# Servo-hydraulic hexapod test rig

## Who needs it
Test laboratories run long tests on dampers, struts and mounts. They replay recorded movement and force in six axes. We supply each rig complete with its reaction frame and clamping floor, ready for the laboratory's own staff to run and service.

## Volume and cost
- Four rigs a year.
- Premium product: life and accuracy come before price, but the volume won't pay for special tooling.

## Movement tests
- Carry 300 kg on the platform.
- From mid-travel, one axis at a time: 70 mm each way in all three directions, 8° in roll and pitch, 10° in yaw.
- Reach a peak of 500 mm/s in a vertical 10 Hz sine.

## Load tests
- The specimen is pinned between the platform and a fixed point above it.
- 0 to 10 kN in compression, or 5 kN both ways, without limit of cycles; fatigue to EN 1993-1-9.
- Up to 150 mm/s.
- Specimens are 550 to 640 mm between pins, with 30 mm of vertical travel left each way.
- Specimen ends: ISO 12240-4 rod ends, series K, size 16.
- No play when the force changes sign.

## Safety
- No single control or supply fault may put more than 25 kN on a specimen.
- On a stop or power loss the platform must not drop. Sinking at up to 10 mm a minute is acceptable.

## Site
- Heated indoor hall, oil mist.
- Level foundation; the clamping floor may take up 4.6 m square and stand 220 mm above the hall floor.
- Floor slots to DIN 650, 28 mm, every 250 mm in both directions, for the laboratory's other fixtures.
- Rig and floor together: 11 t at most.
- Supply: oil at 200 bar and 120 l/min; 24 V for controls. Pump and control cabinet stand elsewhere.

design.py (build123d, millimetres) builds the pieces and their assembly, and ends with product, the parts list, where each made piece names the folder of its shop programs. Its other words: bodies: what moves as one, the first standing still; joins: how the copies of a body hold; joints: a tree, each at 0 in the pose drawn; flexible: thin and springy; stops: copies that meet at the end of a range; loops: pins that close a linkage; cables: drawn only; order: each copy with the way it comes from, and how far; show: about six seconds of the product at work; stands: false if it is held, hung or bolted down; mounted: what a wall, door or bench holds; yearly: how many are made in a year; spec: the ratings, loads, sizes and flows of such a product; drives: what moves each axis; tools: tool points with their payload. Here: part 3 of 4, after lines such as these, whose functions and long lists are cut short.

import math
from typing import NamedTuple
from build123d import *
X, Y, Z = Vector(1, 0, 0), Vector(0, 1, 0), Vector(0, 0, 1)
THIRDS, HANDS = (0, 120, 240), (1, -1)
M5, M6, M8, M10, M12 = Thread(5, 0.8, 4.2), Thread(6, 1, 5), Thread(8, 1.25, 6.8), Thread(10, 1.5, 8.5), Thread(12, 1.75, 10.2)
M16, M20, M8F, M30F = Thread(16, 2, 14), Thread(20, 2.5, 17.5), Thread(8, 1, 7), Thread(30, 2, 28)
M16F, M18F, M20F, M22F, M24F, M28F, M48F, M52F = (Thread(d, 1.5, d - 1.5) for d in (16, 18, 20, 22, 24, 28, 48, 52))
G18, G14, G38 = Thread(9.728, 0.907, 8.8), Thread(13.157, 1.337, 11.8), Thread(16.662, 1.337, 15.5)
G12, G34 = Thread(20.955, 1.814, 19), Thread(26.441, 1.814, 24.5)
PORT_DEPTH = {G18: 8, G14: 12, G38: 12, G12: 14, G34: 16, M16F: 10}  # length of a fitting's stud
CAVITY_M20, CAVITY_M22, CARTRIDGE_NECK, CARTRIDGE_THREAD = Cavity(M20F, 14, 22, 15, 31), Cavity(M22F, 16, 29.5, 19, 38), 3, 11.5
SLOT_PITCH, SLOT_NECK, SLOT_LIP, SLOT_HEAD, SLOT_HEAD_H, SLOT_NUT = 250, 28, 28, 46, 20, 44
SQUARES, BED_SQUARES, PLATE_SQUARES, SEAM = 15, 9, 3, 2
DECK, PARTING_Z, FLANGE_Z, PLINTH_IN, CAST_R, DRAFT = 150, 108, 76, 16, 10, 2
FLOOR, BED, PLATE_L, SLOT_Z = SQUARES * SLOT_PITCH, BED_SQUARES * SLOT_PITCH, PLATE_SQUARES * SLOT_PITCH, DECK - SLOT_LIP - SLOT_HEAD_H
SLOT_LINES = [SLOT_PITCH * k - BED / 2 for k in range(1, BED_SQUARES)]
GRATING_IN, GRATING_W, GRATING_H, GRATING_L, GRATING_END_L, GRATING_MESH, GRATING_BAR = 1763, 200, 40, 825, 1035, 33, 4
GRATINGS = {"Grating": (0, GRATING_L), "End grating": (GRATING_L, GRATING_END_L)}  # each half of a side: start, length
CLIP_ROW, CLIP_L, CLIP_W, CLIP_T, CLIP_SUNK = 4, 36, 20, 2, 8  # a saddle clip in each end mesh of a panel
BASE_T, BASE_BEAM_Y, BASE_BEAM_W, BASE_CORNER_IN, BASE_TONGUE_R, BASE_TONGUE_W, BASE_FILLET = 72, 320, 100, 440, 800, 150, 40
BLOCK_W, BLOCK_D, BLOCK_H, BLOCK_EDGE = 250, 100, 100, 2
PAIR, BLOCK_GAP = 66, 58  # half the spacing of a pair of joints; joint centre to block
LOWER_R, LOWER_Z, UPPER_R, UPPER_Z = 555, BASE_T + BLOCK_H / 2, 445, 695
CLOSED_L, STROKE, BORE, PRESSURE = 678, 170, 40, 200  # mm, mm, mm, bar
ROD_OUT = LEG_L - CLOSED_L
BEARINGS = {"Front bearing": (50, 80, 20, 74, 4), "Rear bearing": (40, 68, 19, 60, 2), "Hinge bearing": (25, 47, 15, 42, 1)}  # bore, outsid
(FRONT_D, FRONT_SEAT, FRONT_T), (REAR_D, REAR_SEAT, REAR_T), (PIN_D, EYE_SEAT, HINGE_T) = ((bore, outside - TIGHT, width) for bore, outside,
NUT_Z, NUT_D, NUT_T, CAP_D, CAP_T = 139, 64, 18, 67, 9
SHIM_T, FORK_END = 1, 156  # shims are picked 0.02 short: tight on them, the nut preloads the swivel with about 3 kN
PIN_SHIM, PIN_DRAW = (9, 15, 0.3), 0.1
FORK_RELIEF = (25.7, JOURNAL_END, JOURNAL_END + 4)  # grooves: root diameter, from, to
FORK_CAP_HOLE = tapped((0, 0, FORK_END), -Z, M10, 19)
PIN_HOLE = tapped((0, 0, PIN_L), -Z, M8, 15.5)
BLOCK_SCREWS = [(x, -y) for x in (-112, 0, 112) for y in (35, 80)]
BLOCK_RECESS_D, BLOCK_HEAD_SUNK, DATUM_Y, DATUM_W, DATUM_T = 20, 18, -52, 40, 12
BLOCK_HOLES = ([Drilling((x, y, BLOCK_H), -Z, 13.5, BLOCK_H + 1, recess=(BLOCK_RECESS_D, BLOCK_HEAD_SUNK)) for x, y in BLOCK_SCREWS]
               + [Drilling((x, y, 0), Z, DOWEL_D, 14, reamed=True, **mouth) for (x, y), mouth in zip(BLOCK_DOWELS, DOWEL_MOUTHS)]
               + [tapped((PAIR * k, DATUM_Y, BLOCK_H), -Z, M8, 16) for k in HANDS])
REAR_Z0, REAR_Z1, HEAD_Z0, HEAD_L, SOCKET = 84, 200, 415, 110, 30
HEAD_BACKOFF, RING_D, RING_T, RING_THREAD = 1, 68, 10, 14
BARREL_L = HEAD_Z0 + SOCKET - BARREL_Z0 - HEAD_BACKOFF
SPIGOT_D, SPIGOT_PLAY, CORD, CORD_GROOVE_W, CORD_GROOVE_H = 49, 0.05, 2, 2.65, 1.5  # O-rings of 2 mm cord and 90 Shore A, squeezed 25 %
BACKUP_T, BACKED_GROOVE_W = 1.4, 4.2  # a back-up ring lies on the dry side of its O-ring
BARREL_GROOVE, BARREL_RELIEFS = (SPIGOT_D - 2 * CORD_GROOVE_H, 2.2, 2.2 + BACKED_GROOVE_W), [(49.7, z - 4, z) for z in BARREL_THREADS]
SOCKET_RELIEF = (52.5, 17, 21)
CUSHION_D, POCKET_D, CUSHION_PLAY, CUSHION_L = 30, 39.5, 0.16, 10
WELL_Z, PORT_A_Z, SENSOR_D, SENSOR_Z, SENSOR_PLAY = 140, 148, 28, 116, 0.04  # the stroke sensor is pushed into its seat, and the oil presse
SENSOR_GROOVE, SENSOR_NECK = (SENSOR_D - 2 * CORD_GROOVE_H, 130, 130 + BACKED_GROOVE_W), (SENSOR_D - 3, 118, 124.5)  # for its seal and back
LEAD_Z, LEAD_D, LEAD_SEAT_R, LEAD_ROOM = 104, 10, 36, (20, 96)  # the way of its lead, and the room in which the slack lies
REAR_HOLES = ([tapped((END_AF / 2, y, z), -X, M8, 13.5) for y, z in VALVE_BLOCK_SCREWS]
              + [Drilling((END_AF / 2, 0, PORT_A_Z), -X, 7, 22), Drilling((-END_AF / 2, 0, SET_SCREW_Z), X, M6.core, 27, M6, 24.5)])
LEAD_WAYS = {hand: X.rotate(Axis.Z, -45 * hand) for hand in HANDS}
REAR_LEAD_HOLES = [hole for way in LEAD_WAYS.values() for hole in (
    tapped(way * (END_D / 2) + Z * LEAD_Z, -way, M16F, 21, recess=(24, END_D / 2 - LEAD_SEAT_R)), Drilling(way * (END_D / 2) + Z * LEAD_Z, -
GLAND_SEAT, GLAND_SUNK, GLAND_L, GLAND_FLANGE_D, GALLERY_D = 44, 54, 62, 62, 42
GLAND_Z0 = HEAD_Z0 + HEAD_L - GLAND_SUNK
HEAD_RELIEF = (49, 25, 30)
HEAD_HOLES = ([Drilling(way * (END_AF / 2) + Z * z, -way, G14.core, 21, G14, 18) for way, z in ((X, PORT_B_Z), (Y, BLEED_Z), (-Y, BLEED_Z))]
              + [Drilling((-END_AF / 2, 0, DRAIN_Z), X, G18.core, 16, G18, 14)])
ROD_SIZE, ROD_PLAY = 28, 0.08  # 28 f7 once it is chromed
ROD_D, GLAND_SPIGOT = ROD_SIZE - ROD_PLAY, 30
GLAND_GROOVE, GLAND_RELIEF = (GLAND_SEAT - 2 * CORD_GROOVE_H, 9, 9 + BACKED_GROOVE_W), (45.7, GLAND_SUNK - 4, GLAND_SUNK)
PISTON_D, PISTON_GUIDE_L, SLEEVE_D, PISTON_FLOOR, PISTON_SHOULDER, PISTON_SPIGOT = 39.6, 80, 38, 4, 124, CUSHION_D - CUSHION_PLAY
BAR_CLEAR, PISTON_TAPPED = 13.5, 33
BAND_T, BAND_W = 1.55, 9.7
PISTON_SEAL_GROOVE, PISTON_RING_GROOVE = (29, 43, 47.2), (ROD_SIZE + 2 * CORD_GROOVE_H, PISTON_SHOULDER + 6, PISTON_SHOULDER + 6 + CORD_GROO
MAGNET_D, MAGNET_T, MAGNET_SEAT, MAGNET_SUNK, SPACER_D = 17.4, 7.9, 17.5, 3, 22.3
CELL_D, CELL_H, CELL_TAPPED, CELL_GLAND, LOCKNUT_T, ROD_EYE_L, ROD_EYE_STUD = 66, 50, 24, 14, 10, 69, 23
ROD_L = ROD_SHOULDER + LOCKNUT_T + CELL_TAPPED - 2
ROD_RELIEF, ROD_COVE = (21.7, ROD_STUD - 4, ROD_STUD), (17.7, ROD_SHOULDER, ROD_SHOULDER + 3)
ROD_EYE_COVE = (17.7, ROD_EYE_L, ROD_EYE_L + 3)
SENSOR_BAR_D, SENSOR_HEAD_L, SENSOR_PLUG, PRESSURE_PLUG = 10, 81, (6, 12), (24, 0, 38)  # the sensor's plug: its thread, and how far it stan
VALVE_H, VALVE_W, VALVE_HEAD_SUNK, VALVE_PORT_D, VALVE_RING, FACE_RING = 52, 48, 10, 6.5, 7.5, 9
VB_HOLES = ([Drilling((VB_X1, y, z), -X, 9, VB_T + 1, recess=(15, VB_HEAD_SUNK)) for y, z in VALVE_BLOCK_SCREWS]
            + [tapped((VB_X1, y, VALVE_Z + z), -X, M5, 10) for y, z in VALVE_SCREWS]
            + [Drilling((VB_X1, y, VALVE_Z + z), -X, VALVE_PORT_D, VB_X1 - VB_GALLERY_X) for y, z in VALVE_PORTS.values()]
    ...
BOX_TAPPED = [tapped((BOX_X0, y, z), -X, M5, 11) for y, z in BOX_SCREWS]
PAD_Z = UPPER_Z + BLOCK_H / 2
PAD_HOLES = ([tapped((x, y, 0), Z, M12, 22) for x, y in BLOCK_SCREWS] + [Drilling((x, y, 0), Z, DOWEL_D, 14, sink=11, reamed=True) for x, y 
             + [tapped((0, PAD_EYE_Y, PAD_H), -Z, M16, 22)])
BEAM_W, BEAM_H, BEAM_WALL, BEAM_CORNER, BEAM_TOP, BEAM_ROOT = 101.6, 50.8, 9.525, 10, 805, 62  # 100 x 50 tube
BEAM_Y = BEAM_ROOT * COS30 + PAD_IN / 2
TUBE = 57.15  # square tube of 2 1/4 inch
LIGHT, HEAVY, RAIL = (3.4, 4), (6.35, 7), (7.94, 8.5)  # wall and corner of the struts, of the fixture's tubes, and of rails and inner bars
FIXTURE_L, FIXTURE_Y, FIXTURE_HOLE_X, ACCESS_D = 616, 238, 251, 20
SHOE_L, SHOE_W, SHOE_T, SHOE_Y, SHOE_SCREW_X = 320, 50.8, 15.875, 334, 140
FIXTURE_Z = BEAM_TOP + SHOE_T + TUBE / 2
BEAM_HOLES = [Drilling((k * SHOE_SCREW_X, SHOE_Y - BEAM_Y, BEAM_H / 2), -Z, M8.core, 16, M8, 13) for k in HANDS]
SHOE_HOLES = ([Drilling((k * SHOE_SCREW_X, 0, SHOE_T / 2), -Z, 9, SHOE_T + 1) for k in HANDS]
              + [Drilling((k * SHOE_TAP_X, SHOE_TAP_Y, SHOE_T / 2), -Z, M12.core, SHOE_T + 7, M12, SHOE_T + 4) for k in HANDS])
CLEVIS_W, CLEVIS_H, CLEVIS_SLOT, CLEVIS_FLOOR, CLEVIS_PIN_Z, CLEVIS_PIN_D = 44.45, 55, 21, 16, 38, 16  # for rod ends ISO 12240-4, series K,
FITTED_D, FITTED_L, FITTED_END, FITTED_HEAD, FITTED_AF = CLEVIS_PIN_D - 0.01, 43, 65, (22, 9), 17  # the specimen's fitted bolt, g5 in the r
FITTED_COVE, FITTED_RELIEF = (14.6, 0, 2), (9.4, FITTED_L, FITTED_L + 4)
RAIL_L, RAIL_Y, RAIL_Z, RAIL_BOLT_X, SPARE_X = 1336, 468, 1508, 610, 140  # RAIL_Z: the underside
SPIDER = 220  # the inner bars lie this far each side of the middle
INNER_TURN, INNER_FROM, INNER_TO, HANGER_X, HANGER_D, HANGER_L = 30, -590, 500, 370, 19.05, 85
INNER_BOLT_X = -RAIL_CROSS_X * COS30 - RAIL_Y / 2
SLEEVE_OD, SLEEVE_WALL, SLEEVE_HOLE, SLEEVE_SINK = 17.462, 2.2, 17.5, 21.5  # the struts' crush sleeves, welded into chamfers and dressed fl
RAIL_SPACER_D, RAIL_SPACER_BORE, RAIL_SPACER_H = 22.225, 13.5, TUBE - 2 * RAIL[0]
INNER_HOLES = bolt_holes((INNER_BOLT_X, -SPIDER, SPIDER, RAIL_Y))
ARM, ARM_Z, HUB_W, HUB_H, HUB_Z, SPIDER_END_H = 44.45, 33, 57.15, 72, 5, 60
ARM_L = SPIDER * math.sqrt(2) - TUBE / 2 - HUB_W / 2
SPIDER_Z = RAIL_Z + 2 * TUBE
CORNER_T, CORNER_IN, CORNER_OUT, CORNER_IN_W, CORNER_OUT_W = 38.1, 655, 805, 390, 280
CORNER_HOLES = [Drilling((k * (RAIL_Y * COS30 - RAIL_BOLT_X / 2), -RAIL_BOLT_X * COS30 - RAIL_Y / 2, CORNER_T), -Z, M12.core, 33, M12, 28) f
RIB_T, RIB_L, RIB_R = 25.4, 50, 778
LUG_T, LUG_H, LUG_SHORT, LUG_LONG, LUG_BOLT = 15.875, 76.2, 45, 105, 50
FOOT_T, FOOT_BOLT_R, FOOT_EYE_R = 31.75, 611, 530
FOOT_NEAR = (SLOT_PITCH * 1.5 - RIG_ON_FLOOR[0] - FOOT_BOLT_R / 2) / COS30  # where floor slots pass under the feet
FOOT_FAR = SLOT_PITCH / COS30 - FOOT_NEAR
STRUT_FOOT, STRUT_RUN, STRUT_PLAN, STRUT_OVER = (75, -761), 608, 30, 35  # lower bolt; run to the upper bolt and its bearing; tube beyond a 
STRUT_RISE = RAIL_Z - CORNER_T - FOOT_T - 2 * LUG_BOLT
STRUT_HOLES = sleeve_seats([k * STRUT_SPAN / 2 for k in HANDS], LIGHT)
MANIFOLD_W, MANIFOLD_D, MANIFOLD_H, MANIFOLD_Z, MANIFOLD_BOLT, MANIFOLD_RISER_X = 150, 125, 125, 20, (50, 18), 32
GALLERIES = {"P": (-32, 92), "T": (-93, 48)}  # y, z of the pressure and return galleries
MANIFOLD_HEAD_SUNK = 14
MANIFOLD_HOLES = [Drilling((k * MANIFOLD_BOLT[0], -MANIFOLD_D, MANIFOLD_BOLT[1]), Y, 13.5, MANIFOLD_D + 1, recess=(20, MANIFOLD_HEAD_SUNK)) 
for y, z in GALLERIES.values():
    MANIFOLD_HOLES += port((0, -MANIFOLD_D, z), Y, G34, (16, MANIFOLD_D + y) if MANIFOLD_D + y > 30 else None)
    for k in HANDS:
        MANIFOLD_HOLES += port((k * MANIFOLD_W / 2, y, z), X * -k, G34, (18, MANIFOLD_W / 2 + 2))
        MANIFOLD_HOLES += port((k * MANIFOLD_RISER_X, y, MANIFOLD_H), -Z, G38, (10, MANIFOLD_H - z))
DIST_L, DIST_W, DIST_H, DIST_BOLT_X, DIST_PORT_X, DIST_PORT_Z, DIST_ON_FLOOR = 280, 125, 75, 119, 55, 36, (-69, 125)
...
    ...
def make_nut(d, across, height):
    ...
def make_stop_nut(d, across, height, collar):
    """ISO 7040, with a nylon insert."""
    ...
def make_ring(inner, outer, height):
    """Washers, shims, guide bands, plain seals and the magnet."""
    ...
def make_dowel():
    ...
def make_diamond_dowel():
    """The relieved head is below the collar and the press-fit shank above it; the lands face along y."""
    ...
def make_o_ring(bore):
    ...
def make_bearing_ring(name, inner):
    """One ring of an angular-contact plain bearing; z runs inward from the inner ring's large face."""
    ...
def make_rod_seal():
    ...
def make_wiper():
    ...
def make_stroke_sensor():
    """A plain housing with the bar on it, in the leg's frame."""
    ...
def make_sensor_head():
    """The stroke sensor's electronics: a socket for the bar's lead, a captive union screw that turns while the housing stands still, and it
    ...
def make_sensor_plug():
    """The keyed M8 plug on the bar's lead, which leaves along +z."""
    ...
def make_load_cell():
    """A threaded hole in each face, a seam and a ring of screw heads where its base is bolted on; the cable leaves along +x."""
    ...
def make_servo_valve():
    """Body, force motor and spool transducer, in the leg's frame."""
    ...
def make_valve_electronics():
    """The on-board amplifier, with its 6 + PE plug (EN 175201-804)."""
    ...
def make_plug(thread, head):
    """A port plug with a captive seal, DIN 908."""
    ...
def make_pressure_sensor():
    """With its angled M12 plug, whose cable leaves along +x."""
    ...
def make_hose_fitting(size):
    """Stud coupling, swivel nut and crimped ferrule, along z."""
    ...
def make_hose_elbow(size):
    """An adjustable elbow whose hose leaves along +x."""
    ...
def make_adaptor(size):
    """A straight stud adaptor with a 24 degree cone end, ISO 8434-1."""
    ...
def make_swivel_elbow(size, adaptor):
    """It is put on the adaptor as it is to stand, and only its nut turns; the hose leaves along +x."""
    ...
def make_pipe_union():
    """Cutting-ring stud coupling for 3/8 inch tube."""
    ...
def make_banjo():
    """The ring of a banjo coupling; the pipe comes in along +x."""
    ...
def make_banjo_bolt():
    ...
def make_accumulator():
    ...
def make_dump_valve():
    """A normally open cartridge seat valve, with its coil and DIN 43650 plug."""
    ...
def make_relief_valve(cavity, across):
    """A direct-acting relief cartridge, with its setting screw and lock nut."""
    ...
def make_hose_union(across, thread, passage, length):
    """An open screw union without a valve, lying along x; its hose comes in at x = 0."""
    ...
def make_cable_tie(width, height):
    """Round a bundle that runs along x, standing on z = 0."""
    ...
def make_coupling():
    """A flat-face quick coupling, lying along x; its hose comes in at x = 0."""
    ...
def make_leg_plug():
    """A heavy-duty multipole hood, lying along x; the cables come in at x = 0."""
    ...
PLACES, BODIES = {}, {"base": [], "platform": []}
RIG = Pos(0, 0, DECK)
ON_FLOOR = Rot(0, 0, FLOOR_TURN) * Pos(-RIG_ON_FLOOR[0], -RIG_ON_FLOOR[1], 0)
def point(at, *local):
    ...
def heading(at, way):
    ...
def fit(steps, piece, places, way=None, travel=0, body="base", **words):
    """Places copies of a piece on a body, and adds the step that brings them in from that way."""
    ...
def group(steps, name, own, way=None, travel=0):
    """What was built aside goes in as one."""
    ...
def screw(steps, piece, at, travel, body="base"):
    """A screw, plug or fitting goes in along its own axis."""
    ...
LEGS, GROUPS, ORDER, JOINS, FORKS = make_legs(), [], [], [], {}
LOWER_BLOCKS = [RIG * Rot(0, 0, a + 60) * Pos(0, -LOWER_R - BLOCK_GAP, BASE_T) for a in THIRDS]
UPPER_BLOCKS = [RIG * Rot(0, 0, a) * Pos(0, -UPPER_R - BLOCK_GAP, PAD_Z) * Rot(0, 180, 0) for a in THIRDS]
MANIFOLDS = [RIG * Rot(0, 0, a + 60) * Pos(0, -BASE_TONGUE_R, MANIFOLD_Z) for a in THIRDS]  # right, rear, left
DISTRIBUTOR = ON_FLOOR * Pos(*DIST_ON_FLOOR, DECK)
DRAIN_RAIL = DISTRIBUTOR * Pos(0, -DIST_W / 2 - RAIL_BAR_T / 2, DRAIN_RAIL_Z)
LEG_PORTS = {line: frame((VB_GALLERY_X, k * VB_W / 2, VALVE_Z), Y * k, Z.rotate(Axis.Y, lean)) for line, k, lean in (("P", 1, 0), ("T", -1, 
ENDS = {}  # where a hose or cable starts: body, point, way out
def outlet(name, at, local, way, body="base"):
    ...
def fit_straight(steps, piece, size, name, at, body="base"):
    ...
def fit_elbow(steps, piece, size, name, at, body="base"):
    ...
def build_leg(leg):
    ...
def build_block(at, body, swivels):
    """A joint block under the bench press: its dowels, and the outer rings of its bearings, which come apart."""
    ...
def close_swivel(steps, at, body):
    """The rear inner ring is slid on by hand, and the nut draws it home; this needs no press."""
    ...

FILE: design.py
def screw_block(at, body):
    screw(ORDER, "Block screw", [at * Pos(x, y, BLOCK_H - BLOCK_HEAD_SUNK) for x, y in BLOCK_SCREWS], 120, body)


def bolt_down(piece, spots, height):
    fit(ORDER, "Floor washer", [Pos(spot.X, spot.Y, DECK + height) for spot in spots], Z, 10)
    screw(ORDER, piece, [Pos(spot.X, spot.Y, DECK + height + WASHER_M20[2]) for spot in spots], height + 50)


def on_slot(spot):
    """The way in which the floor slot under a spot leads out, and how far; None if there is none."""
    p = point(ON_FLOOR.inverse(), spot)
    for across, along, way in ((p.X, p.Y, Y), (p.Y, p.X, X)):
        if min(abs(across - line) for line in SLOT_LINES) < 0.01 and min(abs(along - line) for line in SLOT_LINES) > SLOT_NUT * 0.8:
            return heading(ON_FLOOR, way * math.copysign(1, along)), FLOOR / 2 - abs(along) + SLOT_NUT


# Floor, base and distributor
FOOT_BOLTS = [next(filter(on_slot, (turned((k * x, -FOOT_BOLT_R), a) for x in (FOOT_FAR, FOOT_NEAR)))) for a in THIRDS for k in HANDS]
DIST_BOLTS = [point(DISTRIBUTOR, k * DIST_BOLT_X, 0, -DECK) for k in HANDS]
PLATES = [fit(ORDER, "Bed plate", ON_FLOOR),
          *fit(ORDER, "Floor plate", [ON_FLOOR * at for at in GridLocations(PLATE_L, SLOT_PITCH, SQUARES // PLATE_SQUARES, SQUARES) if max(map(abs, at.position)) > BED / 2], Z, 200)]
for spot in sorted(BASE_BOLTS + FOOT_BOLTS + DIST_BOLTS, key=lambda spot: -on_slot(spot)[1]):
    fit(ORDER, "Slot nut", frame(spot + Z * DECK, Z, on_slot(spot)[0]), *on_slot(spot))
sides = [ON_FLOOR * Rot(0, 0, a) for a in (0, 90, 180, 270)]
EDGES = [fit(ORDER, "Edge frame", side, Z, 200) for side in sides]
for side in sides:
    for piece, (x, _) in GRATINGS.items():
        for turn in (Pos(0, 0, DECK), Pos(0, 0, DECK + GRATING_H) * Rot(0, 180, 0)):
            fit(ORDER, piece, side * turn * Pos(x, GRATING_IN, 0), Z, 50)
    clips = [side * Pos(x, y, DECK + GRATING_H) for x, y in CLIP_SPOTS]
    fit(ORDER, "Grating clip", clips, Z, 20)
    screw(ORDER, "Clip screw", [at * Pos(0, 0, -CLIP_SUNK) for at in clips], 60)
fit(ORDER, "Base", RIG, Z, 100)
bolt_down("Long floor screw", BASE_BOLTS, BASE_T)
fit(ORDER, "Distributor", DISTRIBUTOR, Z, 100)
bolt_down("Long floor screw", DIST_BOLTS, DIST_H)
fit(ORDER, "Drain rail", DRAIN_RAIL, Z, 60)
screw(ORDER, "Drain rail screw", [DRAIN_RAIL * frame((k * DRAIN_SCREW_X, -RAIL_BAR_T / 2, DRAIN_SCREW_Z - DRAIN_RAIL_Z), -Y) for k in HANDS], 50)
for n, x in zip(DRAIN_ORDER, DRAIN_PORTS):
    fit_straight(ORDER, "Drain fitting", "drain", f"drain rail {n}", DRAIN_RAIL * Pos(x, 0, RAIL_BAR_H))
fit_straight(ORDER, "Leg fitting", "leg", "drain out", DRAIN_RAIL * frame((RAIL_BAR_L / 2, 0, DRAIN_GALLERY_Z), X))
screw(ORDER, "Gallery plug", DRAIN_RAIL * frame((-RAIL_BAR_L / 2, 0, DRAIN_GALLERY_Z), -X), 20)
dump_at = DISTRIBUTOR * frame(DUMP_AT, Y, Z)
screw(ORDER, "Dump valve", dump_at, CAVITY_M22.length + 5)
outlet("dump", dump_at, DUMP_PLUG, X)
screw(ORDER, "Safety valve", DISTRIBUTOR * frame(SAFETY_AT, Y, Z), CAVITY_M22.length + 5)
for k, y, *_ in LINKS:
    screw(ORDER, "Gallery plug", DISTRIBUTOR * frame((k * DIST_L / 2, y, DIST_PORT_Z), X * k), 20)
for line, k in (("P", 1), ("T", -1)):
    screw(ORDER, "Accumulator", DISTRIBUTOR * Pos(k * DIST_PORT_X, 0, DIST_H), 20)
    fit_straight(ORDER, "Branch fitting", "branch", f"{line} distributor", DISTRIBUTOR * frame((k * DIST_PORT_X, DIST_W / 2, DIST_PORT_Z), Y))


# Truss feet: the lugs are fillet-welded to their plates
def strut_ends(a, hand):
    """A strut's two bolts: z points out of its outer face, x level toward its other end."""
    run = turned((hand * math.cos(math.radians(STRUT_PLAN)), math.sin(math.radians(STRUT_PLAN))), a)
    foot = turned((hand * STRUT_FOOT[0], STRUT_FOOT[1], DECK + FOOT_T + LUG_BOLT), a)
    out = run.cross(Z) * hand
    return frame(foot, out, run), frame(foot + run * STRUT_RUN + Z * STRUT_RISE, out, -run)


def fit_lug(steps, plate, bolt, up):
    at = frame(point(bolt, 0, 0, -(TUBE + LUG_T) / 2) + up * (LUG_H / 2 - LUG_BOLT), up, heading(bolt, X))
    JOINS.append([fit(steps, "Strut lug", at, up, 20), plate, "weld"])


for k, a in enumerate(THIRDS):
    steps = []
    plate = fit(steps, "Foot plate", RIG * Rot(0, 0, a))
    for hand in HANDS:
        fit_lug(steps, plate, strut_ends(a, hand)[0], Z)
    group(ORDER, f"foot {k + 1}", steps, turned(-Y, a), 300)
bolt_down("Foot screw", FOOT_BOLTS, FOOT_T)

# Each lower block takes its two legs on the bench, and the pair is lowered onto the base.
# Until the platform is screwed down, the shop's setting stands hold the legs at their lean and the upper blocks level, and the legs' ports are capped.
legs_built = [build_leg(leg) for leg in LEGS]
for corner, at in enumerate(LOWER_BLOCKS):
    pair = build_block(at, "base", [leg.lower for leg in LEGS if leg.corner == corner])
    fit(pair, "Datum pad", [at * Pos(k * PAIR, DATUM_Y, BLOCK_H) for k in HANDS], Z, 15)
    screw(pair, "Datum screw", [at * Pos(k * PAIR, DATUM_Y, BLOCK_H + DATUM_T) for k in HANDS], 30)
    for leg in LEGS:
        if leg.corner == corner:
            group(pair, f"leg {leg.n}", legs_built[leg.n - 1], heading(at, Y), 110)
            close_swivel(pair, leg.lower, f"lower fork {leg.n}")
    group(ORDER, f"pair {corner + 1}", pair, Z, 700)
    screw_block(at, "base")
for corner, at in enumerate(UPPER_BLOCKS):
    pair = LEGS[2 * corner:2 * corner + 2]
    group(ORDER, f"upper block {corner + 1}", build_block(at, "platform", [leg.upper for leg in pair]), heading(at, -Y), 110)
    for leg in pair:
        close_swivel(ORDER, leg.upper, f"upper fork {leg.n}")

# Platform: fillet welds all round the beams, with the finished pads clamped to a flat table; one jig then drills all three
steps = []
pads = fit(steps, "Platform pad", [RIG * Rot(0, 0, a) * Pos(0, -UPPER_R - BLOCK_GAP, PAD_Z) for a in THIRDS], body="platform")
for k, a in enumerate(THIRDS):
    beam = fit(steps, "Platform beam", RIG * Rot(0, 0, a) * Pos(0, BEAM_Y, BEAM_TOP - BEAM_H / 2), Z, 70, "platform")
    JOINS.extend([beam, pad, "weld"] for pad in pads if pad != pads[k])
group(ORDER, "platform", steps, Z, 80)
for at in UPPER_BLOCKS:
    screw_block(at, "platform")

# Moving fixture
for a in THIRDS:
    at = RIG * Rot(0, 0, a) * Pos(0, SHOE_Y, BEAM_TOP + SHOE_T / 2)
    fit(ORDER, "Fixture shoe", at, Z, 20, "platform")
    screw(ORDER, "Shoe screw", [at * Pos(k * SHOE_SCREW_X, 0, SHOE_T / 2) for k in HANDS], 30, "platform")
bars = [RIG * Rot(0, 0, a) * Pos(0, -FIXTURE_Y, FIXTURE_Z) for a in THIRDS]
steps = []
welded = fit(steps, "Fixture bar", [bars[0], bars[2]], body="platform")
cross_at = RIG * Rot(0, 0, 120) * Pos(0, 0, FIXTURE_Z)
cross = fit(steps, "Fixture cross bar", cross_at, Z, 70, "platform")
clevis_at = cross_at * Pos(0, 0, TUBE / 2)
JOINS.extend([cross, name, "weld"] for name in (*welded, fit(steps, "Specimen clevis", clevis_at, Z, 20, "platform")))
group(ORDER, "fixture", steps, Z, 80)
fit(ORDER, "Fixture side bar", bars[1], Z, 70, "platform")
screw(ORDER, "Fixture screw", [at * Pos(k * FIXTURE_HOLE_X, 0, HEAVY[0] - TUBE / 2) for at in bars for k in HANDS], 80, "platform")


def pin_clevis(steps, at, body):
    far = at * frame((-CLEVIS_W / 2, 0, CLEVIS_PIN_Z), -X)
    fit(steps, "Specimen bolt", at * frame((CLEVIS_W / 2, 0, CLEVIS_PIN_Z), -X), heading(at, X), 70, body)
    screw(steps, "Washer", far, 25, body)
    screw(steps, "Nut", far * Pos(0, 0, WASHER_M12[2]), 25, body)


pin_clevis(ORDER, clevis_at, "platform")

# Manifolds: the right one takes the supply and feeds the distributor; the mains run right, left, rear
MAINS = {(0, 1), (0, -1), (2, 1), (2, -1), (1, 1)}
for corner, at in enumerate(MANIFOLDS):
    fit(ORDER, "Manifold", at, heading(at, -Y), 40)
    screw(ORDER, "Manifold screw", [at * frame((k * MANIFOLD_BOLT[0], MANIFOLD_HEAD_SUNK - MANIFOLD_D, MANIFOLD_BOLT[1]), -Y) for k in HANDS], 150)
    for line, (y, z) in GALLERIES.items():
        front = at * frame((0, -MANIFOLD_D, z), -Y)
        if corner == 0:
            fit_straight(ORDER, "Supply fitting", "main", f"{line} supply", front)
        else:
            screw(ORDER, "Main plug", front, 20)
        for k in HANDS:
            end = at * frame((k * MANIFOLD_W / 2, y, z), X * k, Y)
            if (corner, k) in MAINS:
                screw(ORDER, "Main adaptor", end, 20)
                fit_elbow(ORDER, "Branch elbow" if (corner, k) == (0, 1) else "Main elbow", "main", f"{line} main {corner} {k}", end)
            else:
                screw(ORDER, "Main plug", end, 20)
        for leg in LEGS:
            if leg.corner == corner:
                fit_straight(ORDER, "Leg fitting", "leg", f"{line} manifold {leg.n}", at * Pos(-leg.hand * MANIFOLD_RISER_X, y, MANIFOLD_H))
                fit_elbow(ORDER, "Leg elbow", "leg", f"{line} leg {leg.n}", leg.at * LEG_PORTS[line], f"barrel {leg.n}")


# Truss
def sleeved(piece, at, holes):
    steps = []
    tube = fit(steps, piece, at)
    sleeves = fit(steps, "Crush sleeve", [at * Pos(hole.at[0], 0, 0) for hole in holes if hole.d == SLEEVE_HOLE and hole.at[2] > 0], heading(at, Z), TUBE + 5)
    JOINS.extend([sleeve, tube, "weld"] for sleeve in sleeves)
    return steps


def fit_spacers(steps, at, places, x0, x1):
    """Into a tube that runs from x0 to x1, each from its own end and the innermost first."""
    for x in sorted(places, key=abs):
        fit(steps, "Rail spacer", at * Pos(x, 0, 0), heading(at, X * math.copysign(1, x)), round((x1 - x if x > 0 else x - x0) + RAIL_SPACER_D))


def bolt_through(steps, piece, at, grip=0, nut_washer=True):
    """A screw on its washer from the face at, and a nut beyond grip."""
    far, lift = at * frame(Z * -grip, -Z), Pos(0, 0, WASHER_M12[2])
    screw(steps, "Washer", at, 10)
    screw(steps, piece, at * lift, CAP_SCREWS[piece][1] + 5)
    if grip and nut_washer:
        screw(steps, "Washer", far, 30)
    if grip:
        screw(steps, "Nut", far * lift if nut_washer else far, 30)


for k, (a, hand) in enumerate((a, hand) for a in THIRDS for hand in HANDS):
    low, high = strut_ends(a, hand)
    at = frame((low.position + high.position) / 2, heading(low, Z), high.position - low.position)
    group(ORDER, f"strut {k + 1}", sleeved("Strut", at, STRUT_HOLES), heading(low, Z), 80)
    bolt_through(ORDER, "Strut bolt", low * Pos(0, 0, TUBE / 2), TUBE + LUG_T, nut_washer=False)
for k, a in enumerate(THIRDS):
    steps, at = [], RIG * Rot(0, 0, a + 60) * Pos(0, 0, RAIL_Z - CORNER_T)
    plate = fit(steps, "Corner plate", at)
    tops = strut_ends(a, 1)[1], strut_ends(a + 120, -1)[1]
    for top in tops:
        fit_lug(steps, plate, top, -Z)
    JOINS.append([fit(steps, "Corner rib", at * Pos(0, -RIB_R, -LUG_H / 2) * Rot(0, 0, 90), -Z, 20), plate, "weld"])
    group(ORDER, f"corner {k + 1}", steps, Z, 120)
    for top in tops:
        bolt_through(ORDER, "Strut bolt", top * Pos(0, 0, TUBE / 2), TUBE + LUG_T, nut_washer=False)
inner_bars = [RIG * Rot(0, 0, INNER_TURN) * Pos(0, -hand * SPIDER, RAIL_Z + 1.5 * TUBE) for hand in HANDS]
crossings = [at * Pos(x, 0, TUBE / 2) for at in inner_bars for x in (INNER_BOLT_X, RAIL_Y)]
for k, a in enumerate(THIRDS):
    steps, at = [], RIG * Rot(0, 0, a) * Pos(0, -RAIL_Y, RAIL_Z + TUBE / 2)
    fit(steps, "Top rail", at)
    crossed = [p.X for p in (point(at.inverse(), crossing.position) for crossing in crossings) if abs(p.Y) < 1]
    fit_spacers(steps, at, [*crossed, -RAIL_BOLT_X, RAIL_BOLT_X], -RAIL_L / 2, RAIL_L / 2)
    group(ORDER, f"rail {k + 1}", steps, Z, 70)
    for hand in HANDS:
        bolt_through(ORDER, "Rail bolt", at * Pos(hand * RAIL_BOLT_X, 0, TUBE / 2))

# The inner bars take the spider on the bench, and go onto the rails with it
bridge = []
for k, at in enumerate(inner_bars):
    steps = []
    fit(steps, "Inner bar", at)
    if k == 0:
        JOINS.append([fit(steps, "Hanger stud", at * Pos(HANGER_X, 0, -TUBE / 2 - HANGER_L), -Z, 20), "Inner bar-1", "weld"])
    fit_spacers(steps, at, [hole.at[0] for hole in INNER_HOLES], INNER_FROM, INNER_TO)
    group(bridge, f"inner bar {k + 1}", steps, Z, 160)
steps, arms = [], [RIG * Rot(0, 0, INNER_TURN + 45 + a) * Pos(0, 0, SPIDER_Z) for a in (0, 90, 180, 270)]
hub = fit(steps, "Spider hub", arms[0] * Pos(0, 0, HUB_Z))
for at in arms:
    arm = fit(steps, "Spider arm", at * Pos((HUB_W + ARM_L) / 2, 0, ARM_Z), heading(at, X), 20)
    JOINS.extend([[arm, hub, "weld"], [arm, fit(steps, "Spider end", at * Pos(SPIDER * math.sqrt(2), 0, 0), heading(at, X), 20), "weld"]])
UPPER_CLEVIS, hub_top = arms[2] * frame(Z * HUB_Z, -Z, X), arms[2] * Pos(0, 0, HUB_Z + HUB_H)
fit(steps, "Upper clevis", UPPER_CLEVIS, -Z, 20, "upper clevis")
screw(steps, "Clevis washer", hub_top, 10)
screw(steps, "Clevis screw", hub_top * Pos(0, 0, WASHER_M16[2]), 95, "upper clevis")
pin_clevis(steps, UPPER_CLEVIS, "upper clevis")
group(bridge, "spider", steps, Z, 130)
for at in arms:
    bolt_through(bridge, "Long bolt", at * Pos(SPIDER * math.sqrt(2), 0, SPIDER_END_H), SPIDER_END_H + TUBE)
group(ORDER, "bridge", bridge, Z, 160)
for at in crossings:
    bolt_through(ORDER, "Long bolt", at, 2 * TUBE)


# ---- Hoses and cables: points along their ways, with z above the floor plate
# None is tied to a leg, and each is a tenth longer than its farthest reach. The hoses are of the tight-bending kind: R 50 at the legs, R 75 in the mains.

HOSE, RED_HOSE, SHEATH = "black rubber", "#c2303a rubber", "#909797 plastic"
# Near a leg: x from its base corner's middle plane, -y outward
LEAD_OFFS = {"P": {1: (160, -515, 525), -1: (310, -500, 440)}, "T": {1: (140, -590, 525), -1: (295, -565, 380)}}  # the first point beyond the elbow, of the inner and the outer hose
TALL_LOOPS = {1: [(190, -690, 595), (175, -820, 565)], -1: [(345, -600, 540), (375, -800, 560), (215, -920, 500)]}
LOW_LOOPS = {1: [(130, -670, 560), (65, -775, 475)], -1: [(345, -635, 490), (260, -785, 505), (105, -875, 425)]}
GATHER = (450, -880, 0)
SIGNALS = {  # diameter, place in the leg's loom (aside, up), way down to the floor
    "valve": (9, (-6, 5.5), [(175, -675, 295), (225, -810, 215), (275, -805, 45)]),
    "stroke": (7, (2.5, 4.5), [(320, -670, 210), (345, -790, 30)]),
    "piston side": (5, (0, 12), [(120, -685, 260), (230, -745, 165), (340, -830, 45)]),
    "rod side": (5, (6, 11), [(320, -470, 340), (335, -610, 180), (270, -790, 10)]),
    "force": (5, (9, 3.5), [(385, -225, 525), (410, -280, 400), (375, -445, 220), (340, -650, 235), (320, -785, 35)]),
}
# Each leg's loom: its way over the floor (x, y, how widely its cables spread), and its place in the bundle (aside, up)
LOOMS = {
    6: ([(-280, 1020, 1), (80, 1030, 1), (430, 860, 1), (770, 600, 4), (1120, 450, 2), (1305, 398, 1), (1530, 315, 1)], (24, 15)),
    3: ([(620, 690, 2), (800, 530, 4), (1115, 425, 2), (1300, 375, 1), (1525, 295, 1)], (24, 0)),
    4: ([(960, 130, 5), (1070, 335, 3), (1300, 350, 1), (1515, 272, 1)], (0, 15)),
    1: ([(700, -740, 1), (848, -505, 1), (880, -250, 1), (950, 60, 2), (1170, 235, 2), (1480, 215, 1)], (0, 0)),
    2: ([(-300, -930, 1), (250, -900, 1), (690, -790, 1), (870, -520, 1), (905, -255, 1), (975, 45, 2), (1175, 205, 2), (1475, 190, 1)], (-24, 0)),
    5: ([(-1150, -140, 12), (-1040, -420, 12), (-780, -690, 4), (-340, -970, 1), (250, -935, 1), (705, -820, 1), (892, -533, 1), (930, -260, 1), (1000, 30, 2), (1180, 175, 2), (1470, 165, 1)], (-24, 15)),
}
BUNDLE = [(1640, 178, 2), (1710, 120, 2), (1880, -15, 14), (2020, -85, 44), (2200, -110, 44), (2370, -150, 44), (2600, -270, -50)]
DUMP_WAY, DUMP_PLACE = [(35, 80, 170), (270, 70, 160), (450, 150, 145), (650, 160, 55), (830, 210, 4), (1060, 375, 4), (1300, 365, 20), (1520, 285, 20)], (0, 34)
MAIN_WAYS = {"P": [(440, -442, 102), (240, -400, 85)], "T": [(480, -470, 56), (250, -432, 50)]}  # the right half of the front
BRANCH_WAYS = {"P": [(600, -165, 115), (470, -50, 118), (320, 65, 118), (190, 150, 100), (100, 140, 50)],
               "T": [(655, -195, 75), (540, -40, 105), (340, 125, 118), (140, 240, 105), (10, 212, 50)]}
DRAIN_WAYS = {1: [(205, -345, 345), (50, -230, 315), (-65, -110, 260)], 2: [(-180, -365, 345), (-135, -205, 325), (-115, -55, 270)],
              3: [(210, 305, 385), (55, 105, 315), (-105, -135, 310)], 4: [(385, 35, 370), (145, -40, 315), (-85, -155, 290)],
              5: [(-415, -15, 355), (-205, -10, 330), (-170, -55, 240)], 6: [(-200, 350, 350), (-180, 120, 315), (-140, -75, 255)]}
DRAIN_OUT_WAY = [(165, -215, 150), (270, -170, 410), (465, -90, 640), (725, -80, 680), (950, -290, 620), (1090, -450, 400), (1055, -600, 200), (1050, -760, 70)]
PLUG_X, PLUG_Y, PLUG_PITCH = 2720, 1270, 55  # on the hall floor, in the clamping floor's frame
# Only the pressure line has a self-sealing coupling. Return and leak oil end in open unions of two other sizes: none fits another's hose, and neither can shut.
LINE_ENDS = {"P": ("Coupling", 240, COUPLING_D), "T": ("Return union", 150, UNIONS["Return union"][0]), "drain": ("Drain union", -30, UNIONS["Drain union"][0])}  # piece, y, height


def on_deck(points):
    return [("base", Vector(p) + Z * DECK) for p in points]


def by_leg(leg, points):
    """Those that are higher than the lower block swing with the barrel."""
    return [(f"barrel {leg.n}" if z > 200 else "base", turned((-leg.hand * x, y, DECK + z), 120 * leg.corner + 60)) for x, y, z in points]


def aside(stops, sides, up):
    """The same way, each point moved to its left and upward."""
    points = [p for _, p in stops]
    lefts = [Z.cross(after - before).normalized() for before, after in zip(points[:1] + points, points[1:] + points[-1:])]
    return [(body, p + left * side + Z * up) for (body, p), left, side in zip(stops, lefts, sides)]


def in_bundle(side, up):
    return aside(on_deck(BUNDLE), [side] * len(BUNDLE), up)

def lay(d, finish, first, stops, last):
    """From one outlet into another; it runs level at its highest and lowest points."""
    stops = [ENDS[first][:2], *stops, ENDS[last][:2]]
    ways = [ENDS[first][2]]
    for (_, before), (_, here), (_, after) in zip(stops, stops[1:], stops[2:]):
        way = (here - before).normalized() + (after - here).normalized()
        ways.append(Vector(way.X, way.Y, way.Z if (here.Z - before.Z) * (after.Z - here.Z) > 0 else 0).normalized())
    CABLES.append({"d": d, "finish": finish, "through": [[body, p, way] for (body, p), way in zip(stops, [*ways, -ENDS[last][2]])]})


def over_edge(line, d):
    """A hose's way across the grating and down to its coupling on the hall floor."""
    (piece, y, height), top = LINE_ENDS[line], DECK + GRATING_H + d / 2 + 4
    at = ON_FLOOR * Pos(PLUG_X, y, height / 2)
    fit(ORDER, piece, at, Z, 300)
    outlet(f"{line} coupling", at, (0, 0, 0), -X)
    return [("base", point(ON_FLOOR, x, y, z)) for x, z in ((1400, top), (GRATING_IN, top), (2090, top), (2380, top / 2))]


CABLES = []
for k, (n, (way, (across, above))) in enumerate(LOOMS.items()):
    leg, plug = LEGS[n - 1], ON_FLOOR * Pos(PLUG_X, PLUG_Y + (2.5 - k) * PLUG_PITCH, 0)
    fit(ORDER, "Leg plug", plug, Z, 300)
    loom = by_leg(leg, [GATHER]) + on_deck((x, y, 0) for x, y, _ in way) + in_bundle(across, above)
    spreads = [1, *(spread for _, _, spread in way), *[1] * len(BUNDLE)]
    for name, (d, (side, up), drop) in SIGNALS.items():
        outlet(f"{name} plug {n}", plug, (0, side, 20 + up), -X)
        lay(d, SHEATH, f"{name} {n}", by_leg(leg, drop) + aside(loom, [side * spread for spread in spreads], up), f"{name} plug {n}")
    outlet(f"bar {n}", leg.at, Z * SENSOR_Z, -Z, f"barrel {n}")
    lay(2.5, SHEATH, f"bar {n}", [(f"barrel {n}", point(leg.at, LEAD_WAYS[leg.hand] * 3.5 + Z * (LEAD_Z + 3.5)))], f"sensor head {n}")
    if n == 4:
        outlet("dump plug", plug, (0, 0, 42), -X)
        lay(6, SHEATH, "dump", on_deck(DUMP_WAY) + in_bundle(*DUMP_PLACE), "dump plug")
    for line, side in (("P", 1), ("T", -1)):
        riser, loop = ENDS[f"{line} manifold {n}"][1] + Z * 110, (LOW_LOOPS if n < 3 else TALL_LOOPS)[side * leg.hand]
        lay(17, HOSE, f"{line} leg {n}", by_leg(leg, [LEAD_OFFS[line][side * leg.hand], *loop]) + [("base", riser)], f"{line} manifold {n}")
    (_, drop), *rest = on_deck(DRAIN_WAYS[n])
    lay(10, HOSE, f"drain {n}", [(f"barrel {n}", drop), *rest], f"drain rail {n}")
for line, half in MAIN_WAYS.items():
    for a, first, last in ((0, "0 -1", "2 1"), (-120, "2 -1", "1 1")):
        lay(26, HOSE, f"{line} main {first}", on_deck(turned(p, a) for p in half + [(-x, y, z) for x, y, z in reversed(half)]), f"{line} main {last}")
    lay(22, HOSE, f"{line} main 0 1", on_deck(BRANCH_WAYS[line]), f"{line} distributor")
    lay(26, RED_HOSE if line == "P" else HOSE, f"{line} supply", over_edge(line, 26), f"{line} coupling")
lay(19, HOSE, "drain out", on_deck(DRAIN_OUT_WAY) + over_edge("drain", 19)[1:], "drain coupling")
for k in TIES:
    before, here, after = (p for _, p in on_deck(BUNDLE[k - 1:k + 2]))
    way = (here - before).normalized() + (after - here).normalized()
    fit(ORDER, "Cable tie", frame(here - Z * TIE_T, Z, Vector(way.X, way.Y)), in_place="tied")


def copies(name, piece):
    return [at * piece for at in PLACES[name]]


if __name__ == "__main__":
    assembly = Compound(children=[
        *copies("Base", make_base()),  # Base
        *copies("Joint block", make_joint_block()),  # Joint block
        *copies("Fork", make_fork()),  # Fork
        *copies("Hinge pin", make_hinge_pin()),  # Hinge pin
        *copies("Pin retainer", make_pin_retainer()),  # Pin retainer
        *copies("Preload nut", make_preload_nut()),  # Preload nut
        *copies("Joint cap", make_joint_cap()),  # Joint cap
        *copies("Datum pad", make_datum_pad()),  # Datum pad
        *copies("Rear end", make_rear_end()),  # Rear end
        *copies("Barrel", make_barrel()),  # Barrel
        *copies("Lock ring", make_lock_ring()),  # Lock ring
        *copies("Head", make_head()),  # Head
        *copies("Gland", make_gland()),  # Gland
        *copies("Piston", make_piston()),  # Piston
        *copies("Magnet spacer", make_magnet_spacer()),  # Magnet spacer
        *copies("Rod", make_rod()),  # Rod
        *copies("Rod eye", make_rod_eye()),  # Rod eye
        *copies("Valve block", make_valve_block()),  # Valve block
        *copies("Transfer pipe", make_transfer_pipe()),  # Transfer pipe
        *copies("Platform pad", make_platform_pad()),  # Platform pad
        *copies("Platform beam", make_platform_beam()),  # Platform beam
        *copies("Fixture shoe", make_fixture_shoe()),  # Fixture shoe
        *copies("Fixture bar", make_fixture_bar()),  # Fixture bar
        *copies("Fixture side bar", make_fixture_side_bar()),  # Fixture side bar
        *copies("Fixture cross bar", make_fixture_cross_bar()),  # Fixture cross bar
        *copies("Specimen clevis", make_specimen_clevis()),  # Specimen clevis
        *copies("Upper clevis", make_upper_clevis()),  # Upper clevis
        *copies("Specimen bolt", make_specimen_bolt()),  # Specimen bolt
        *copies("Foot plate", make_foot_plate()),  # Foot plate
        *copies("Strut lug", make_strut_lug()),  # Strut lug
        *copies("Corner plate", make_corner_plate()),  # Corner plate
        *copies("Corner rib", make_corner_rib()),  # Corner rib
        *copies("Strut", make_strut()),  # Strut
        *copies("Top rail", make_top_rail()),  # Top rail
        *copies("Inner bar", make_inner_bar()),  # Inner bar
        *copies("Crush sleeve", make_crush_sleeve()),  # Crush sleeve
        *copies("Rail spacer", make_rail_spacer()),  # Rail spacer
        *copies("Hanger stud", make_hanger_stud()),  # Hanger stud
        *copies("Spider hub", make_spider_hub()),  # Spider hub
        *copies("Spider arm", make_spider_arm()),  # Spider arm
        *copies("Spider end", make_spider_end()),  # Spider end
        *copies("Manifold", make_manifold()),  # Manifold
        *copies("Distributor", make_distributor()),  # Distributor
        *copies("Drain rail", make_drain_rail()),  # Drain rail
        *copies("Floor plate", make_floor_plate()),  # Floor plate
        *copies("Bed plate", make_bed_plate()),  # Bed plate
        *copies("Grating", make_grating(GRATING_L)),  # Grating
        *copies("End grating", make_grating(GRATING_END_L, GRATING_L + GRATING_END_L - GRATING_IN)),  # End grating
        *copies("Edge frame", make_edge_frame()),  # Edge frame
        *copies("Grating clip", make_grating_clip()),  # Grating clip
        *copies("Slot nut", make_slot_nut()),  # Slot nut
        *copies("Front bearing inner", make_bearing_ring("Front bearing", True)),  # Front bearing inner
        *copies("Front bearing outer", make_bearing_ring("Front bearing", False)),  # Front bearing outer
        *copies("Rear bearing inner", make_bearing_ring("Rear bearing", True)),  # Rear bearing inner
        *copies("Rear bearing outer", make_bearing_ring("Rear bearing", False)),  # Rear bearing outer
        *copies("Hinge bearing inner", make_bearing_ring("Hinge bearing", True)),  # Hinge bearing inner
        *copies("Hinge bearing outer", make_bearing_ring("Hinge bearing", False)),  # Hinge bearing outer
        *copies("Shim", make_ring(M28F.d + 0.1, REAR_D - 0.2, SHIM_T)),  # Shim
        *copies("Hinge shim", make_ring(PIN_D + 0.1, PIN_D + 10, SHIM_T)),  # Hinge shim
        *copies("Pin shim", make_ring(*PIN_SHIM)),  # Pin shim
        *copies("Piston seal", make_ring(PISTON_SEAL_GROOVE[0] - 0.6, BORE + 0.6, 4)),  # Piston seal
        *copies("Guide band", make_ring(BORE - 2 * BAND_T, BORE - 0.06, BAND_W - 0.2)),  # Guide band
        *copies("Rod seal", make_rod_seal()),  # Rod seal
        *copies("Wiper", make_wiper()),  # Wiper
        *copies("Barrel O-ring", make_o_ring(BARREL_GROOVE[0])),  # Barrel O-ring
        *copies("Gland O-ring", make_o_ring(GLAND_GROOVE[0])),  # Gland O-ring
        *copies("Piston O-ring", make_o_ring(ROD_SIZE - 1)),  # Piston O-ring
        *copies("Port O-ring", make_o_ring(FACE_RING)),  # Port O-ring
        *copies("Valve O-ring", make_o_ring(VALVE_RING)),  # Valve O-ring
        *copies("Magnet", make_ring(BAR_CLEAR, MAGNET_D, MAGNET_T)),  # Magnet
        *copies("Sensor seal", make_o_ring(SENSOR_GROOVE[0])),  # Sensor seal
        *copies("Back-up ring", make_ring(SENSOR_GROOVE[0], SENSOR_D, BACKUP_T)),  # Back-up ring
        *copies("Barrel back-up ring", make_ring(BARREL_GROOVE[0], SPIGOT_D, BACKUP_T)),  # Barrel back-up ring
        *copies("Gland back-up ring", make_ring(GLAND_GROOVE[0], GLAND_SEAT, BACKUP_T)),  # Gland back-up ring
        *copies("Stroke sensor", make_stroke_sensor()),  # Stroke sensor
        *copies("Sensor head", make_sensor_head()),  # Sensor head
        *copies("Sensor plug", make_sensor_plug()),  # Sensor plug
        *copies("Load cell", make_load_cell()),  # Load cell
        *copies("Servo valve", make_servo_valve()),  # Servo valve
        *copies("Valve electronics", make_valve_electronics()),  # Valve electronics
        *copies("Pressure sensor", make_pressure_sensor()),  # Pressure sensor
        *copies("Leg plug", make_leg_plug()),  # Leg plug
        *copies("Coupling", make_coupling()),  # Coupling
        *copies("Return union", make_hose_union(*UNIONS["Return union"])),  # Return union
        *copies("Drain union", make_hose_union(*UNIONS["Drain union"])),  # Drain union
        *copies("Cable tie", make_cable_tie(*TIE_SIZE)),  # Cable tie
        *copies("Load limiter", make_relief_valve(CAVITY_M20, 24)),  # Load limiter
        *copies("Safety valve", make_relief_valve(CAVITY_M22, 27)),  # Safety valve
        *copies("Dump valve", make_dump_valve()),  # Dump valve
        *copies("Accumulator", make_accumulator()),  # Accumulator
        *copies("Pipe union", make_pipe_union()),  # Pipe union
        *copies("Banjo", make_banjo()),  # Banjo
        *copies("Banjo bolt", make_banjo_bolt()),  # Banjo bolt
        *copies("Leg adaptor", make_adaptor("leg")),  # Leg adaptor
        *copies("Leg elbow", make_swivel_elbow("leg", "leg")),  # Leg elbow
        *copies("Leg fitting", make_hose_fitting("leg")),  # Leg fitting
        *copies("Drain elbow", make_hose_elbow("drain")),  # Drain elbow
        *copies("Drain fitting", make_hose_fitting("drain")),  # Drain fitting
        *copies("Branch fitting", make_hose_fitting("branch")),  # Branch fitting
        *copies("Main adaptor", make_adaptor("main")),  # Main adaptor
        *copies("Main elbow", make_swivel_elbow("main", "main")),  # Main elbow
        *copies("Branch elbow", make_swivel_elbow("branch", "main")),  # Branch elbow
        *copies("Supply fitting", make_hose_fitting("main")),  # Supply fitting
        *copies("Bleed plug", make_plug(G14, 19)),  # Bleed plug
        *copies("Limiter plug", make_plug(G14, 18)),  # Limiter plug
        *copies("Lead plug", make_plug(M16F, 22)),  # Lead plug
        *copies("Gallery plug", make_plug(G38, 22)),  # Gallery plug
        *copies("Main plug", make_plug(G34, 32)),  # Main plug
        *copies("Dowel", make_dowel()),  # Dowel
        *copies("Diamond dowel", make_diamond_dowel()),  # Diamond dowel
        *copies("Lock nut", make_nut(M20F.d, 30, LOCKNUT_T)),  # Lock nut
        *copies("Nut", make_stop_nut(M12.d, *NUT_M12)),  # Nut
        *copies("Washer", make_ring(*WASHER_M12)),  # Washer
        *copies("Clevis washer", make_ring(*WASHER_M16)),  # Clevis washer
        *copies("Floor washer", make_ring(*WASHER_M20)),  # Floor washer
        *copies("Block screw", make_cap_screw(*CAP_SCREWS["Block screw"])),  # Block screw
        *copies("Manifold screw", make_cap_screw(*CAP_SCREWS["Manifold screw"])),  # Manifold screw
        *copies("Long floor screw", make_cap_screw(*CAP_SCREWS["Long floor screw"])),  # Long floor screw
        *copies("Foot screw", make_cap_screw(*CAP_SCREWS["Foot screw"])),  # Foot screw
        *copies("Valve block screw", make_cap_screw(*CAP_SCREWS["Valve block screw"])),  # Valve block screw
        *copies("Valve screw", make_cap_screw(*CAP_SCREWS["Valve screw"])),  # Valve screw
        *copies("Drain rail screw", make_cap_screw(*CAP_SCREWS["Drain rail screw"])),  # Drain rail screw
        *copies("Shoe screw", make_cap_screw(*CAP_SCREWS["Shoe screw"])),  # Shoe screw
        *copies("Fixture screw", make_cap_screw(*CAP_SCREWS["Fixture screw"])),  # Fixture screw
        *copies("Clevis screw", make_cap_screw(*CAP_SCREWS["Clevis screw"])),  # Clevis screw
        *copies("Clip screw", make_cap_screw(*CAP_SCREWS["Clip screw"])),  # Clip screw
        *copies("Set screw", make_set_screw()),  # Set screw
        *copies("Strut bolt", make_cap_screw(*CAP_SCREWS["Strut bolt"])),  # Strut bolt
        *copies("Rail bolt", make_cap_screw(*CAP_SCREWS["Rail bolt"])),  # Rail bolt
        *copies("Long bolt", make_cap_screw(*CAP_SCREWS["Long bolt"])),  # Long bolt
        *copies("Retainer screw", make_sunk_screw(*SUNK_SCREWS["Retainer screw"])),  # Retainer screw
        *copies("Datum screw", make_sunk_screw(*SUNK_SCREWS["Datum screw"])),  # Datum screw
        *copies("Cap screw", make_sunk_screw(*SUNK_SCREWS["Cap screw"])),  # Cap screw
    ])

S235, S355, C45, CRMO = "mild steel S235", "structural steel S355", "steel C45", "alloy steel 42CrMo4"
RED, BLACK, SCALE, OILED, PLATE, IRON = "#d6221e paint", "#252423 paint", "#383633 steel", "#5d5953 steel", "#7c776d steel", "#948c80 cast iron"
BLACKENED, BRIGHT, ZINC, YELLOW_ZINC = "blackened steel", "steel", "zinc steel", "#c9bd8c steel"
FLOOR_KG, BORDER_KG, RIG_KG = 8000, 600, 830
SWING, TEST_LOAD = 30, 10000  # degrees that a swivel or hinge is free each way; newtons on the specimen


def outer(thread, z0, z1):
    return {"male": True, "d": thread.d, "pitch": thread.pitch, "from": [0, 0, z0], "to": [0, 0, z1]}


def inner(thread, z0, z1):
    return {**outer(thread, z0, z1), "male": False}


def stud(thread):
    return [outer(thread, -PORT_DEPTH[thread], 0)]


def adaptor_threads(size):
    return [*stud(FITTINGS[size][0]), outer(*ADAPTORS[size][:3])]


def swivel_nut(size):
    cone, _, seat, nut_from, *_ = ADAPTORS[size]
    return [inner(cone, nut_from, seat)]


def holes_of(holes):
    return [{"male": False, "d": h.thread.d, "pitch": h.thread.pitch, "from": Vector(h.at), "to": Vector(h.at) + h.along * h.tapped} for h in holes if h.thread]


def made(folder, material, finish, threads=()):
    return {"folder": folder, "material": material, "finish": finish, "threads": list(threads)}


def bought(name, material, finish, grams, threads=()):
    return {"bought": name, "material": material, "finish": finish, "grams": grams, "threads": list(threads)}


def o_ring(bore):
    return {"bought": f"ORING {bore:g}x{CORD}", "material": "rubber NBR"}


def hinge(name, on, moves, at, axis, reach=None):
    return {"name": name, "type": "hinge", "on": on, "moves": moves, "at": at.position, "axis": heading(at, axis), **({"range": reach} if reach else {})}


JOINTS = [joint for leg in LEGS for n in [leg.n] for joint in (
    hinge(f"lower swivel {n}", "base", f"lower fork {n}", leg.lower, Z, [-SWING, SWING]),
    hinge(f"lower hinge {n}", f"lower fork {n}", f"barrel {n}", leg.lower, Y, [-SWING, SWING]),
    {"name": f"leg {n}", "type": "turn-slide", "on": f"barrel {n}", "moves": f"rod {n}", "at": point(leg.at, 0, 0, GLAND_Z0), "axis": heading(leg.at, Z),
     "range": {"slide": [-ROD_OUT, STROKE - ROD_OUT], "turn": [-180, 180]}},
    hinge(f"upper hinge {n}", f"rod {n}", f"upper fork {n}", leg.upper, Y, [-SWING, SWING]))]
JOINTS.append(hinge("upper swivel 1", "upper fork 1", "platform", LEGS[0].upper, Z, [-SWING, SWING]))
JOINTS.append({**hinge("clevis setting", "base", "upper clevis", UPPER_CLEVIS, Z), "holds_by": ["Upper clevis-1", "Spider hub-1"]})
PUSH, PULL = (round(PRESSURE / 10 * math.pi / 4 * (BORE ** 2 - d ** 2), -2) for d in (0, ROD_SIZE))


# The controller's limits, from the middle of the travel: mm and degrees, each for its axis alone. It refuses a mixed move whose squared shares add up to more than 1,
# which keeps the platform 18 mm or more from the struts, and any move that would send a piston into a cushion.
MID_LIFT, ENVELOPE = 79, {"x": 80, "y": 80, "z": 85, "roll": 10, "pitch": 10, "yaw": 12}


def strokes(**pose):
    """The six strokes that put the platform there."""
    assert sum((value / ENVELOPE[axis]) ** 2 for axis, value in pose.items()) <= 1, "outside the envelope"
    x, y, z, *angles = (pose.get(axis, 0) for axis in ENVELOPE)
    centre = Pos(0, 0, DECK + UPPER_Z)
    move = Pos(x, y, z + MID_LIFT) * centre * Rot(*angles) * centre.inverse()
    slides = {f"leg {leg.n}.slide": round((point(move, leg.upper.position) - leg.lower.position).length - leg.length, 1) for leg in LEGS}
    assert all(CUSHION_L <= ROD_OUT + slide <= STROKE - CUSHION_L for slide in slides.values()), "into a cushion"
    return slides


product = {
    "name": "Servo-hydraulic hexapod test rig",
    "yearly": 4,
    "pieces": {
        "Base": made("base", S355, BLACK, holes_of(BASE_HOLES)),
        "Joint block": made("joint_block", C45, BLACKENED, holes_of(BLOCK_HOLES)),
        "Fork": made("fork", CRMO, BLACKENED, [outer(M28F, FORK_RELIEF[2], FORK_END), *holes_of([FORK_CAP_HOLE])]),
        "Hinge pin": made("hinge_pin", CRMO, BRIGHT, holes_of([PIN_HOLE])),
        "Pin retainer": made("pin_retainer", C45, BLACKENED),
        "Preload nut": made("preload_nut", C45, BLACKENED, [inner(M28F, 0, NUT_T)]),
        "Joint cap": made("joint_cap", C45, BLACKENED),
        "Datum pad": made("datum_pad", C45, BRIGHT),
        "Rear end": made("rear_end", C45, RED, [inner(M52F, REAR_Z1 - SOCKET_RELIEF[1], REAR_Z1), *holes_of(REAR_HOLES + REAR_LEAD_HOLES)]),
        "Barrel": made("barrel", S355, RED, [outer(M52F, 10, BARREL_RELIEFS[0][1]), outer(M52F, BARREL_L - BARREL_RELIEFS[1][1], BARREL_L - 10)]),
        "Lock ring": made("lock_ring", C45, RED, [inner(M52F, 0, RING_T)]),
        "Head": made("head", C45, RED, [inner(M52F, 0, SOCKET_RELIEF[1]), inner(M48F, HEAD_L - HEAD_RELIEF[1], HEAD_L), *holes_of(HEAD_HOLES)]),
        "Gland": made("gland", "phosphor bronze", "bronze", [outer(M48F, GLAND_SPIGOT, GLAND_RELIEF[1])]),
        "Piston": made("piston", C45, BRIGHT, [inner(M24F, PISTON_SHOULDER - PISTON_TAPPED, PISTON_SHOULDER)]),
        "Magnet spacer": made("magnet_spacer", "brass C360", "brass"),
        "Rod": made("rod", C45, "chrome", [outer(M24F, 0, ROD_RELIEF[1]), outer(M20F, ROD_COVE[2], ROD_L)]),
        "Rod eye": made("rod_eye", CRMO, RED, [outer(M20F, ROD_EYE_COVE[2], ROD_EYE_L + ROD_EYE_STUD)]),
        "Valve block": made("valve_block", S355, BLACKENED, holes_of(VB_HOLES)),
        "Transfer pipe": made("transfer_pipe", S235, ZINC),

        "Platform pad": made("platform_pad", S355, PLATE, holes_of(PAD_HOLES)),
        "Platform beam": made("platform_beam", S355, SCALE, holes_of(BEAM_HOLES)),
        "Fixture shoe": made("fixture_shoe", S235, OILED, holes_of(SHOE_HOLES)),
        "Fixture bar": made("fixture_bar", S355, OILED),
        "Fixture side bar": made("fixture_side_bar", S355, OILED),
        "Fixture cross bar": made("fixture_cross_bar", S355, OILED),
        "Specimen clevis": made("specimen_clevis", S355, BRIGHT),
        "Upper clevis": made("upper_clevis", S355, OILED, [inner(M16, 0, CLEVIS_FLOOR)]),
        "Specimen bolt": made("specimen_bolt", CRMO, BRIGHT, [outer(M12, FITTED_RELIEF[2], FITTED_END)]),
        "Foot plate": made("foot_plate", S355, PLATE),
        "Strut lug": made("strut_lug", S355, PLATE),
        "Corner plate": made("corner_plate", S355, PLATE, holes_of(CORNER_HOLES)),
        "Corner rib": made("corner_rib", S355, PLATE),
        "Strut": made("strut", S235, OILED),
        "Top rail": made("top_rail", S355, OILED),
        "Inner bar": made("inner_bar", S355, OILED),
        "Crush sleeve": made("crush_sleeve", S355, OILED),
        "Hanger stud": made("hanger_stud", S235, OILED),
        "Spider hub": made("spider_hub", S235, OILED),
        "Spider arm": made("spider_arm", S235, OILED),
        "Spider end": made("spider_end", S235, OILED),
        "Manifold": made("manifold", S355, BLACKENED, holes_of(MANIFOLD_HOLES)),
        "Distributor": made("distributor", S355, BLACKENED, holes_of(DIST_HOLES)),
        "Drain rail": made("drain_rail", "aluminium 6061-T6", "aluminium", holes_of(DRAIN_RAIL_HOLES)),
        "Floor plate": made("floor_plate", "cast iron", IRON),
        "Rail spacer": made("rail_spacer", S355, OILED),
        "Bed plate": bought("clamping plate 2250 x 2250 x 150, ribbed, with levelling screws, crossed T-slots DIN 650-28 at 250", "cast iron", IRON, 2850000),
        "Grating": bought("pressed steel grating 825 x 200 x 40, mesh 33", "steel", ZINC, 7000),
        "End grating": bought("pressed steel grating 1035 x 200 x 40, mesh 33, mitred", "steel", ZINC, 8500),
        "Edge frame": bought("grating frame section 190 x 180, mitred", "steel", ZINC, 127000, holes_of(EDGE_HOLES)),
        "Grating clip": bought("grating saddle clip for mesh 33, M8", "steel", ZINC, 15),
        "Slot nut": bought("T-slot nut DIN 508 M20 x 28", "steel", BLACKENED, 360, [inner(M20, -SLOT_LIP - 18, 18 - SLOT_LIP)]),
        **{f"{name} {ring}": bought(f"angular-contact spherical plain bearing ISO 12240-2 {bore} x {outside} x {width}, PTFE fabric, maintenance-free, separable", "bearing steel 100Cr6", BRIGHT, grams)
           for (name, (bore, outside, width, *_)), masses in zip(BEARINGS.items(), ((230, 190), (155, 150), (65, 75))) for ring, grams in zip(("inner", "outer"), masses)},
        "Shim": bought("shim ring DIN 988 28 x 40 x 1", "steel", BRIGHT, 5),
        "Hinge shim": bought("shim ring DIN 988 25 x 35, ground to suit from 1.5", "steel", BRIGHT, 4),
        "Pin shim": bought("shim ring DIN 988 9 x 15 x 0.3", "steel", BRIGHT, 0.3),
        "Piston seal": bought("piston seal 40 x 29 x 4.2, PTFE slipper on an NBR energiser", "rubber NBR", "black rubber", 3),
        "Guide band": {**bought("split guide band 9.7 x 1.55 for bore 40", "PTFE", "#2f7f9a plastic", 4), "flexible": True},
        "Rod seal": bought("rod seal 28 x 35.5 x 3.2, bronze-filled PTFE step slipper on an NBR energiser, 600 bar, 15 m/s", "rubber NBR", "black rubber", 2),
        "Wiper": bought("double-lip wiper seal 28 x 36 x 5", "rubber NBR", "black rubber", 2),
        "Barrel O-ring": o_ring(BARREL_GROOVE[0]),
        "Gland O-ring": o_ring(GLAND_GROOVE[0]),
        "Piston O-ring": o_ring(ROD_SIZE - 1),
        "Port O-ring": o_ring(FACE_RING),
        "Valve O-ring": o_ring(VALVE_RING),
        "Magnet": bought("position ring magnet 17.4 x 13.5 x 7.9", "ferrite", "dark grey plastic", 5),
        "Sensor seal": o_ring(SENSOR_GROOVE[0]),
        **{name: {**bought(f"split back-up ring {bore - 2 * CORD_GROOVE_H:g} x {bore} x {BACKUP_T}", "PTFE", "white plastic", 1), "flexible": True}
           for name, bore in (("Back-up ring", SENSOR_D), ("Barrel back-up ring", SPIGOT_D), ("Gland back-up ring", GLAND_SEAT))},
        "Stroke sensor": bought("magnetostrictive stroke sensor bar, range 175 mm, null zone 30, dead zone 63.5, push-in housing 28 f7, 350 bar", "stainless steel 304", "stainless steel", 195),
        "Sensor head": bought("stroke sensor electronics 24 V 2 W, SSI, IP67, with union screw and seal", "stainless steel 304", RED, 220,
                              [*stud(M16F), inner(M8F, -PORT_DEPTH[M16F], SENSOR_PLUG[0] + 1 - PORT_DEPTH[M16F])]),
        "Sensor plug": bought("keyed plug M8, 4 poles, on the sensor bar's lead", "brass", "nickel", 4, [outer(M8F, -SENSOR_PLUG[0], 0)]),
        "Load cell": bought("load cell 50 kN, tension and compression, M20 x 1.5, 10 V bridge", "stainless steel 304", "stainless steel", 1100, [inner(M20F, z, z + CELL_TAPPED) for z in (0, CELL_H - CELL_TAPPED)]),
        "Servo valve": bought("servo valve ISO 4401-03, 40 l/min, 2:1 spool for a single-rod cylinder, direct-driven, 315 bar, sprung to a fail-safe position with all ports shut", "steel", "black paint", 3000, holes_of(BOX_TAPPED)),
        "Valve electronics": bought("servo valve amplifier 24 V 40 W, 10 V command, IP65", "aluminium", "#bfc2c4 paint", 700),
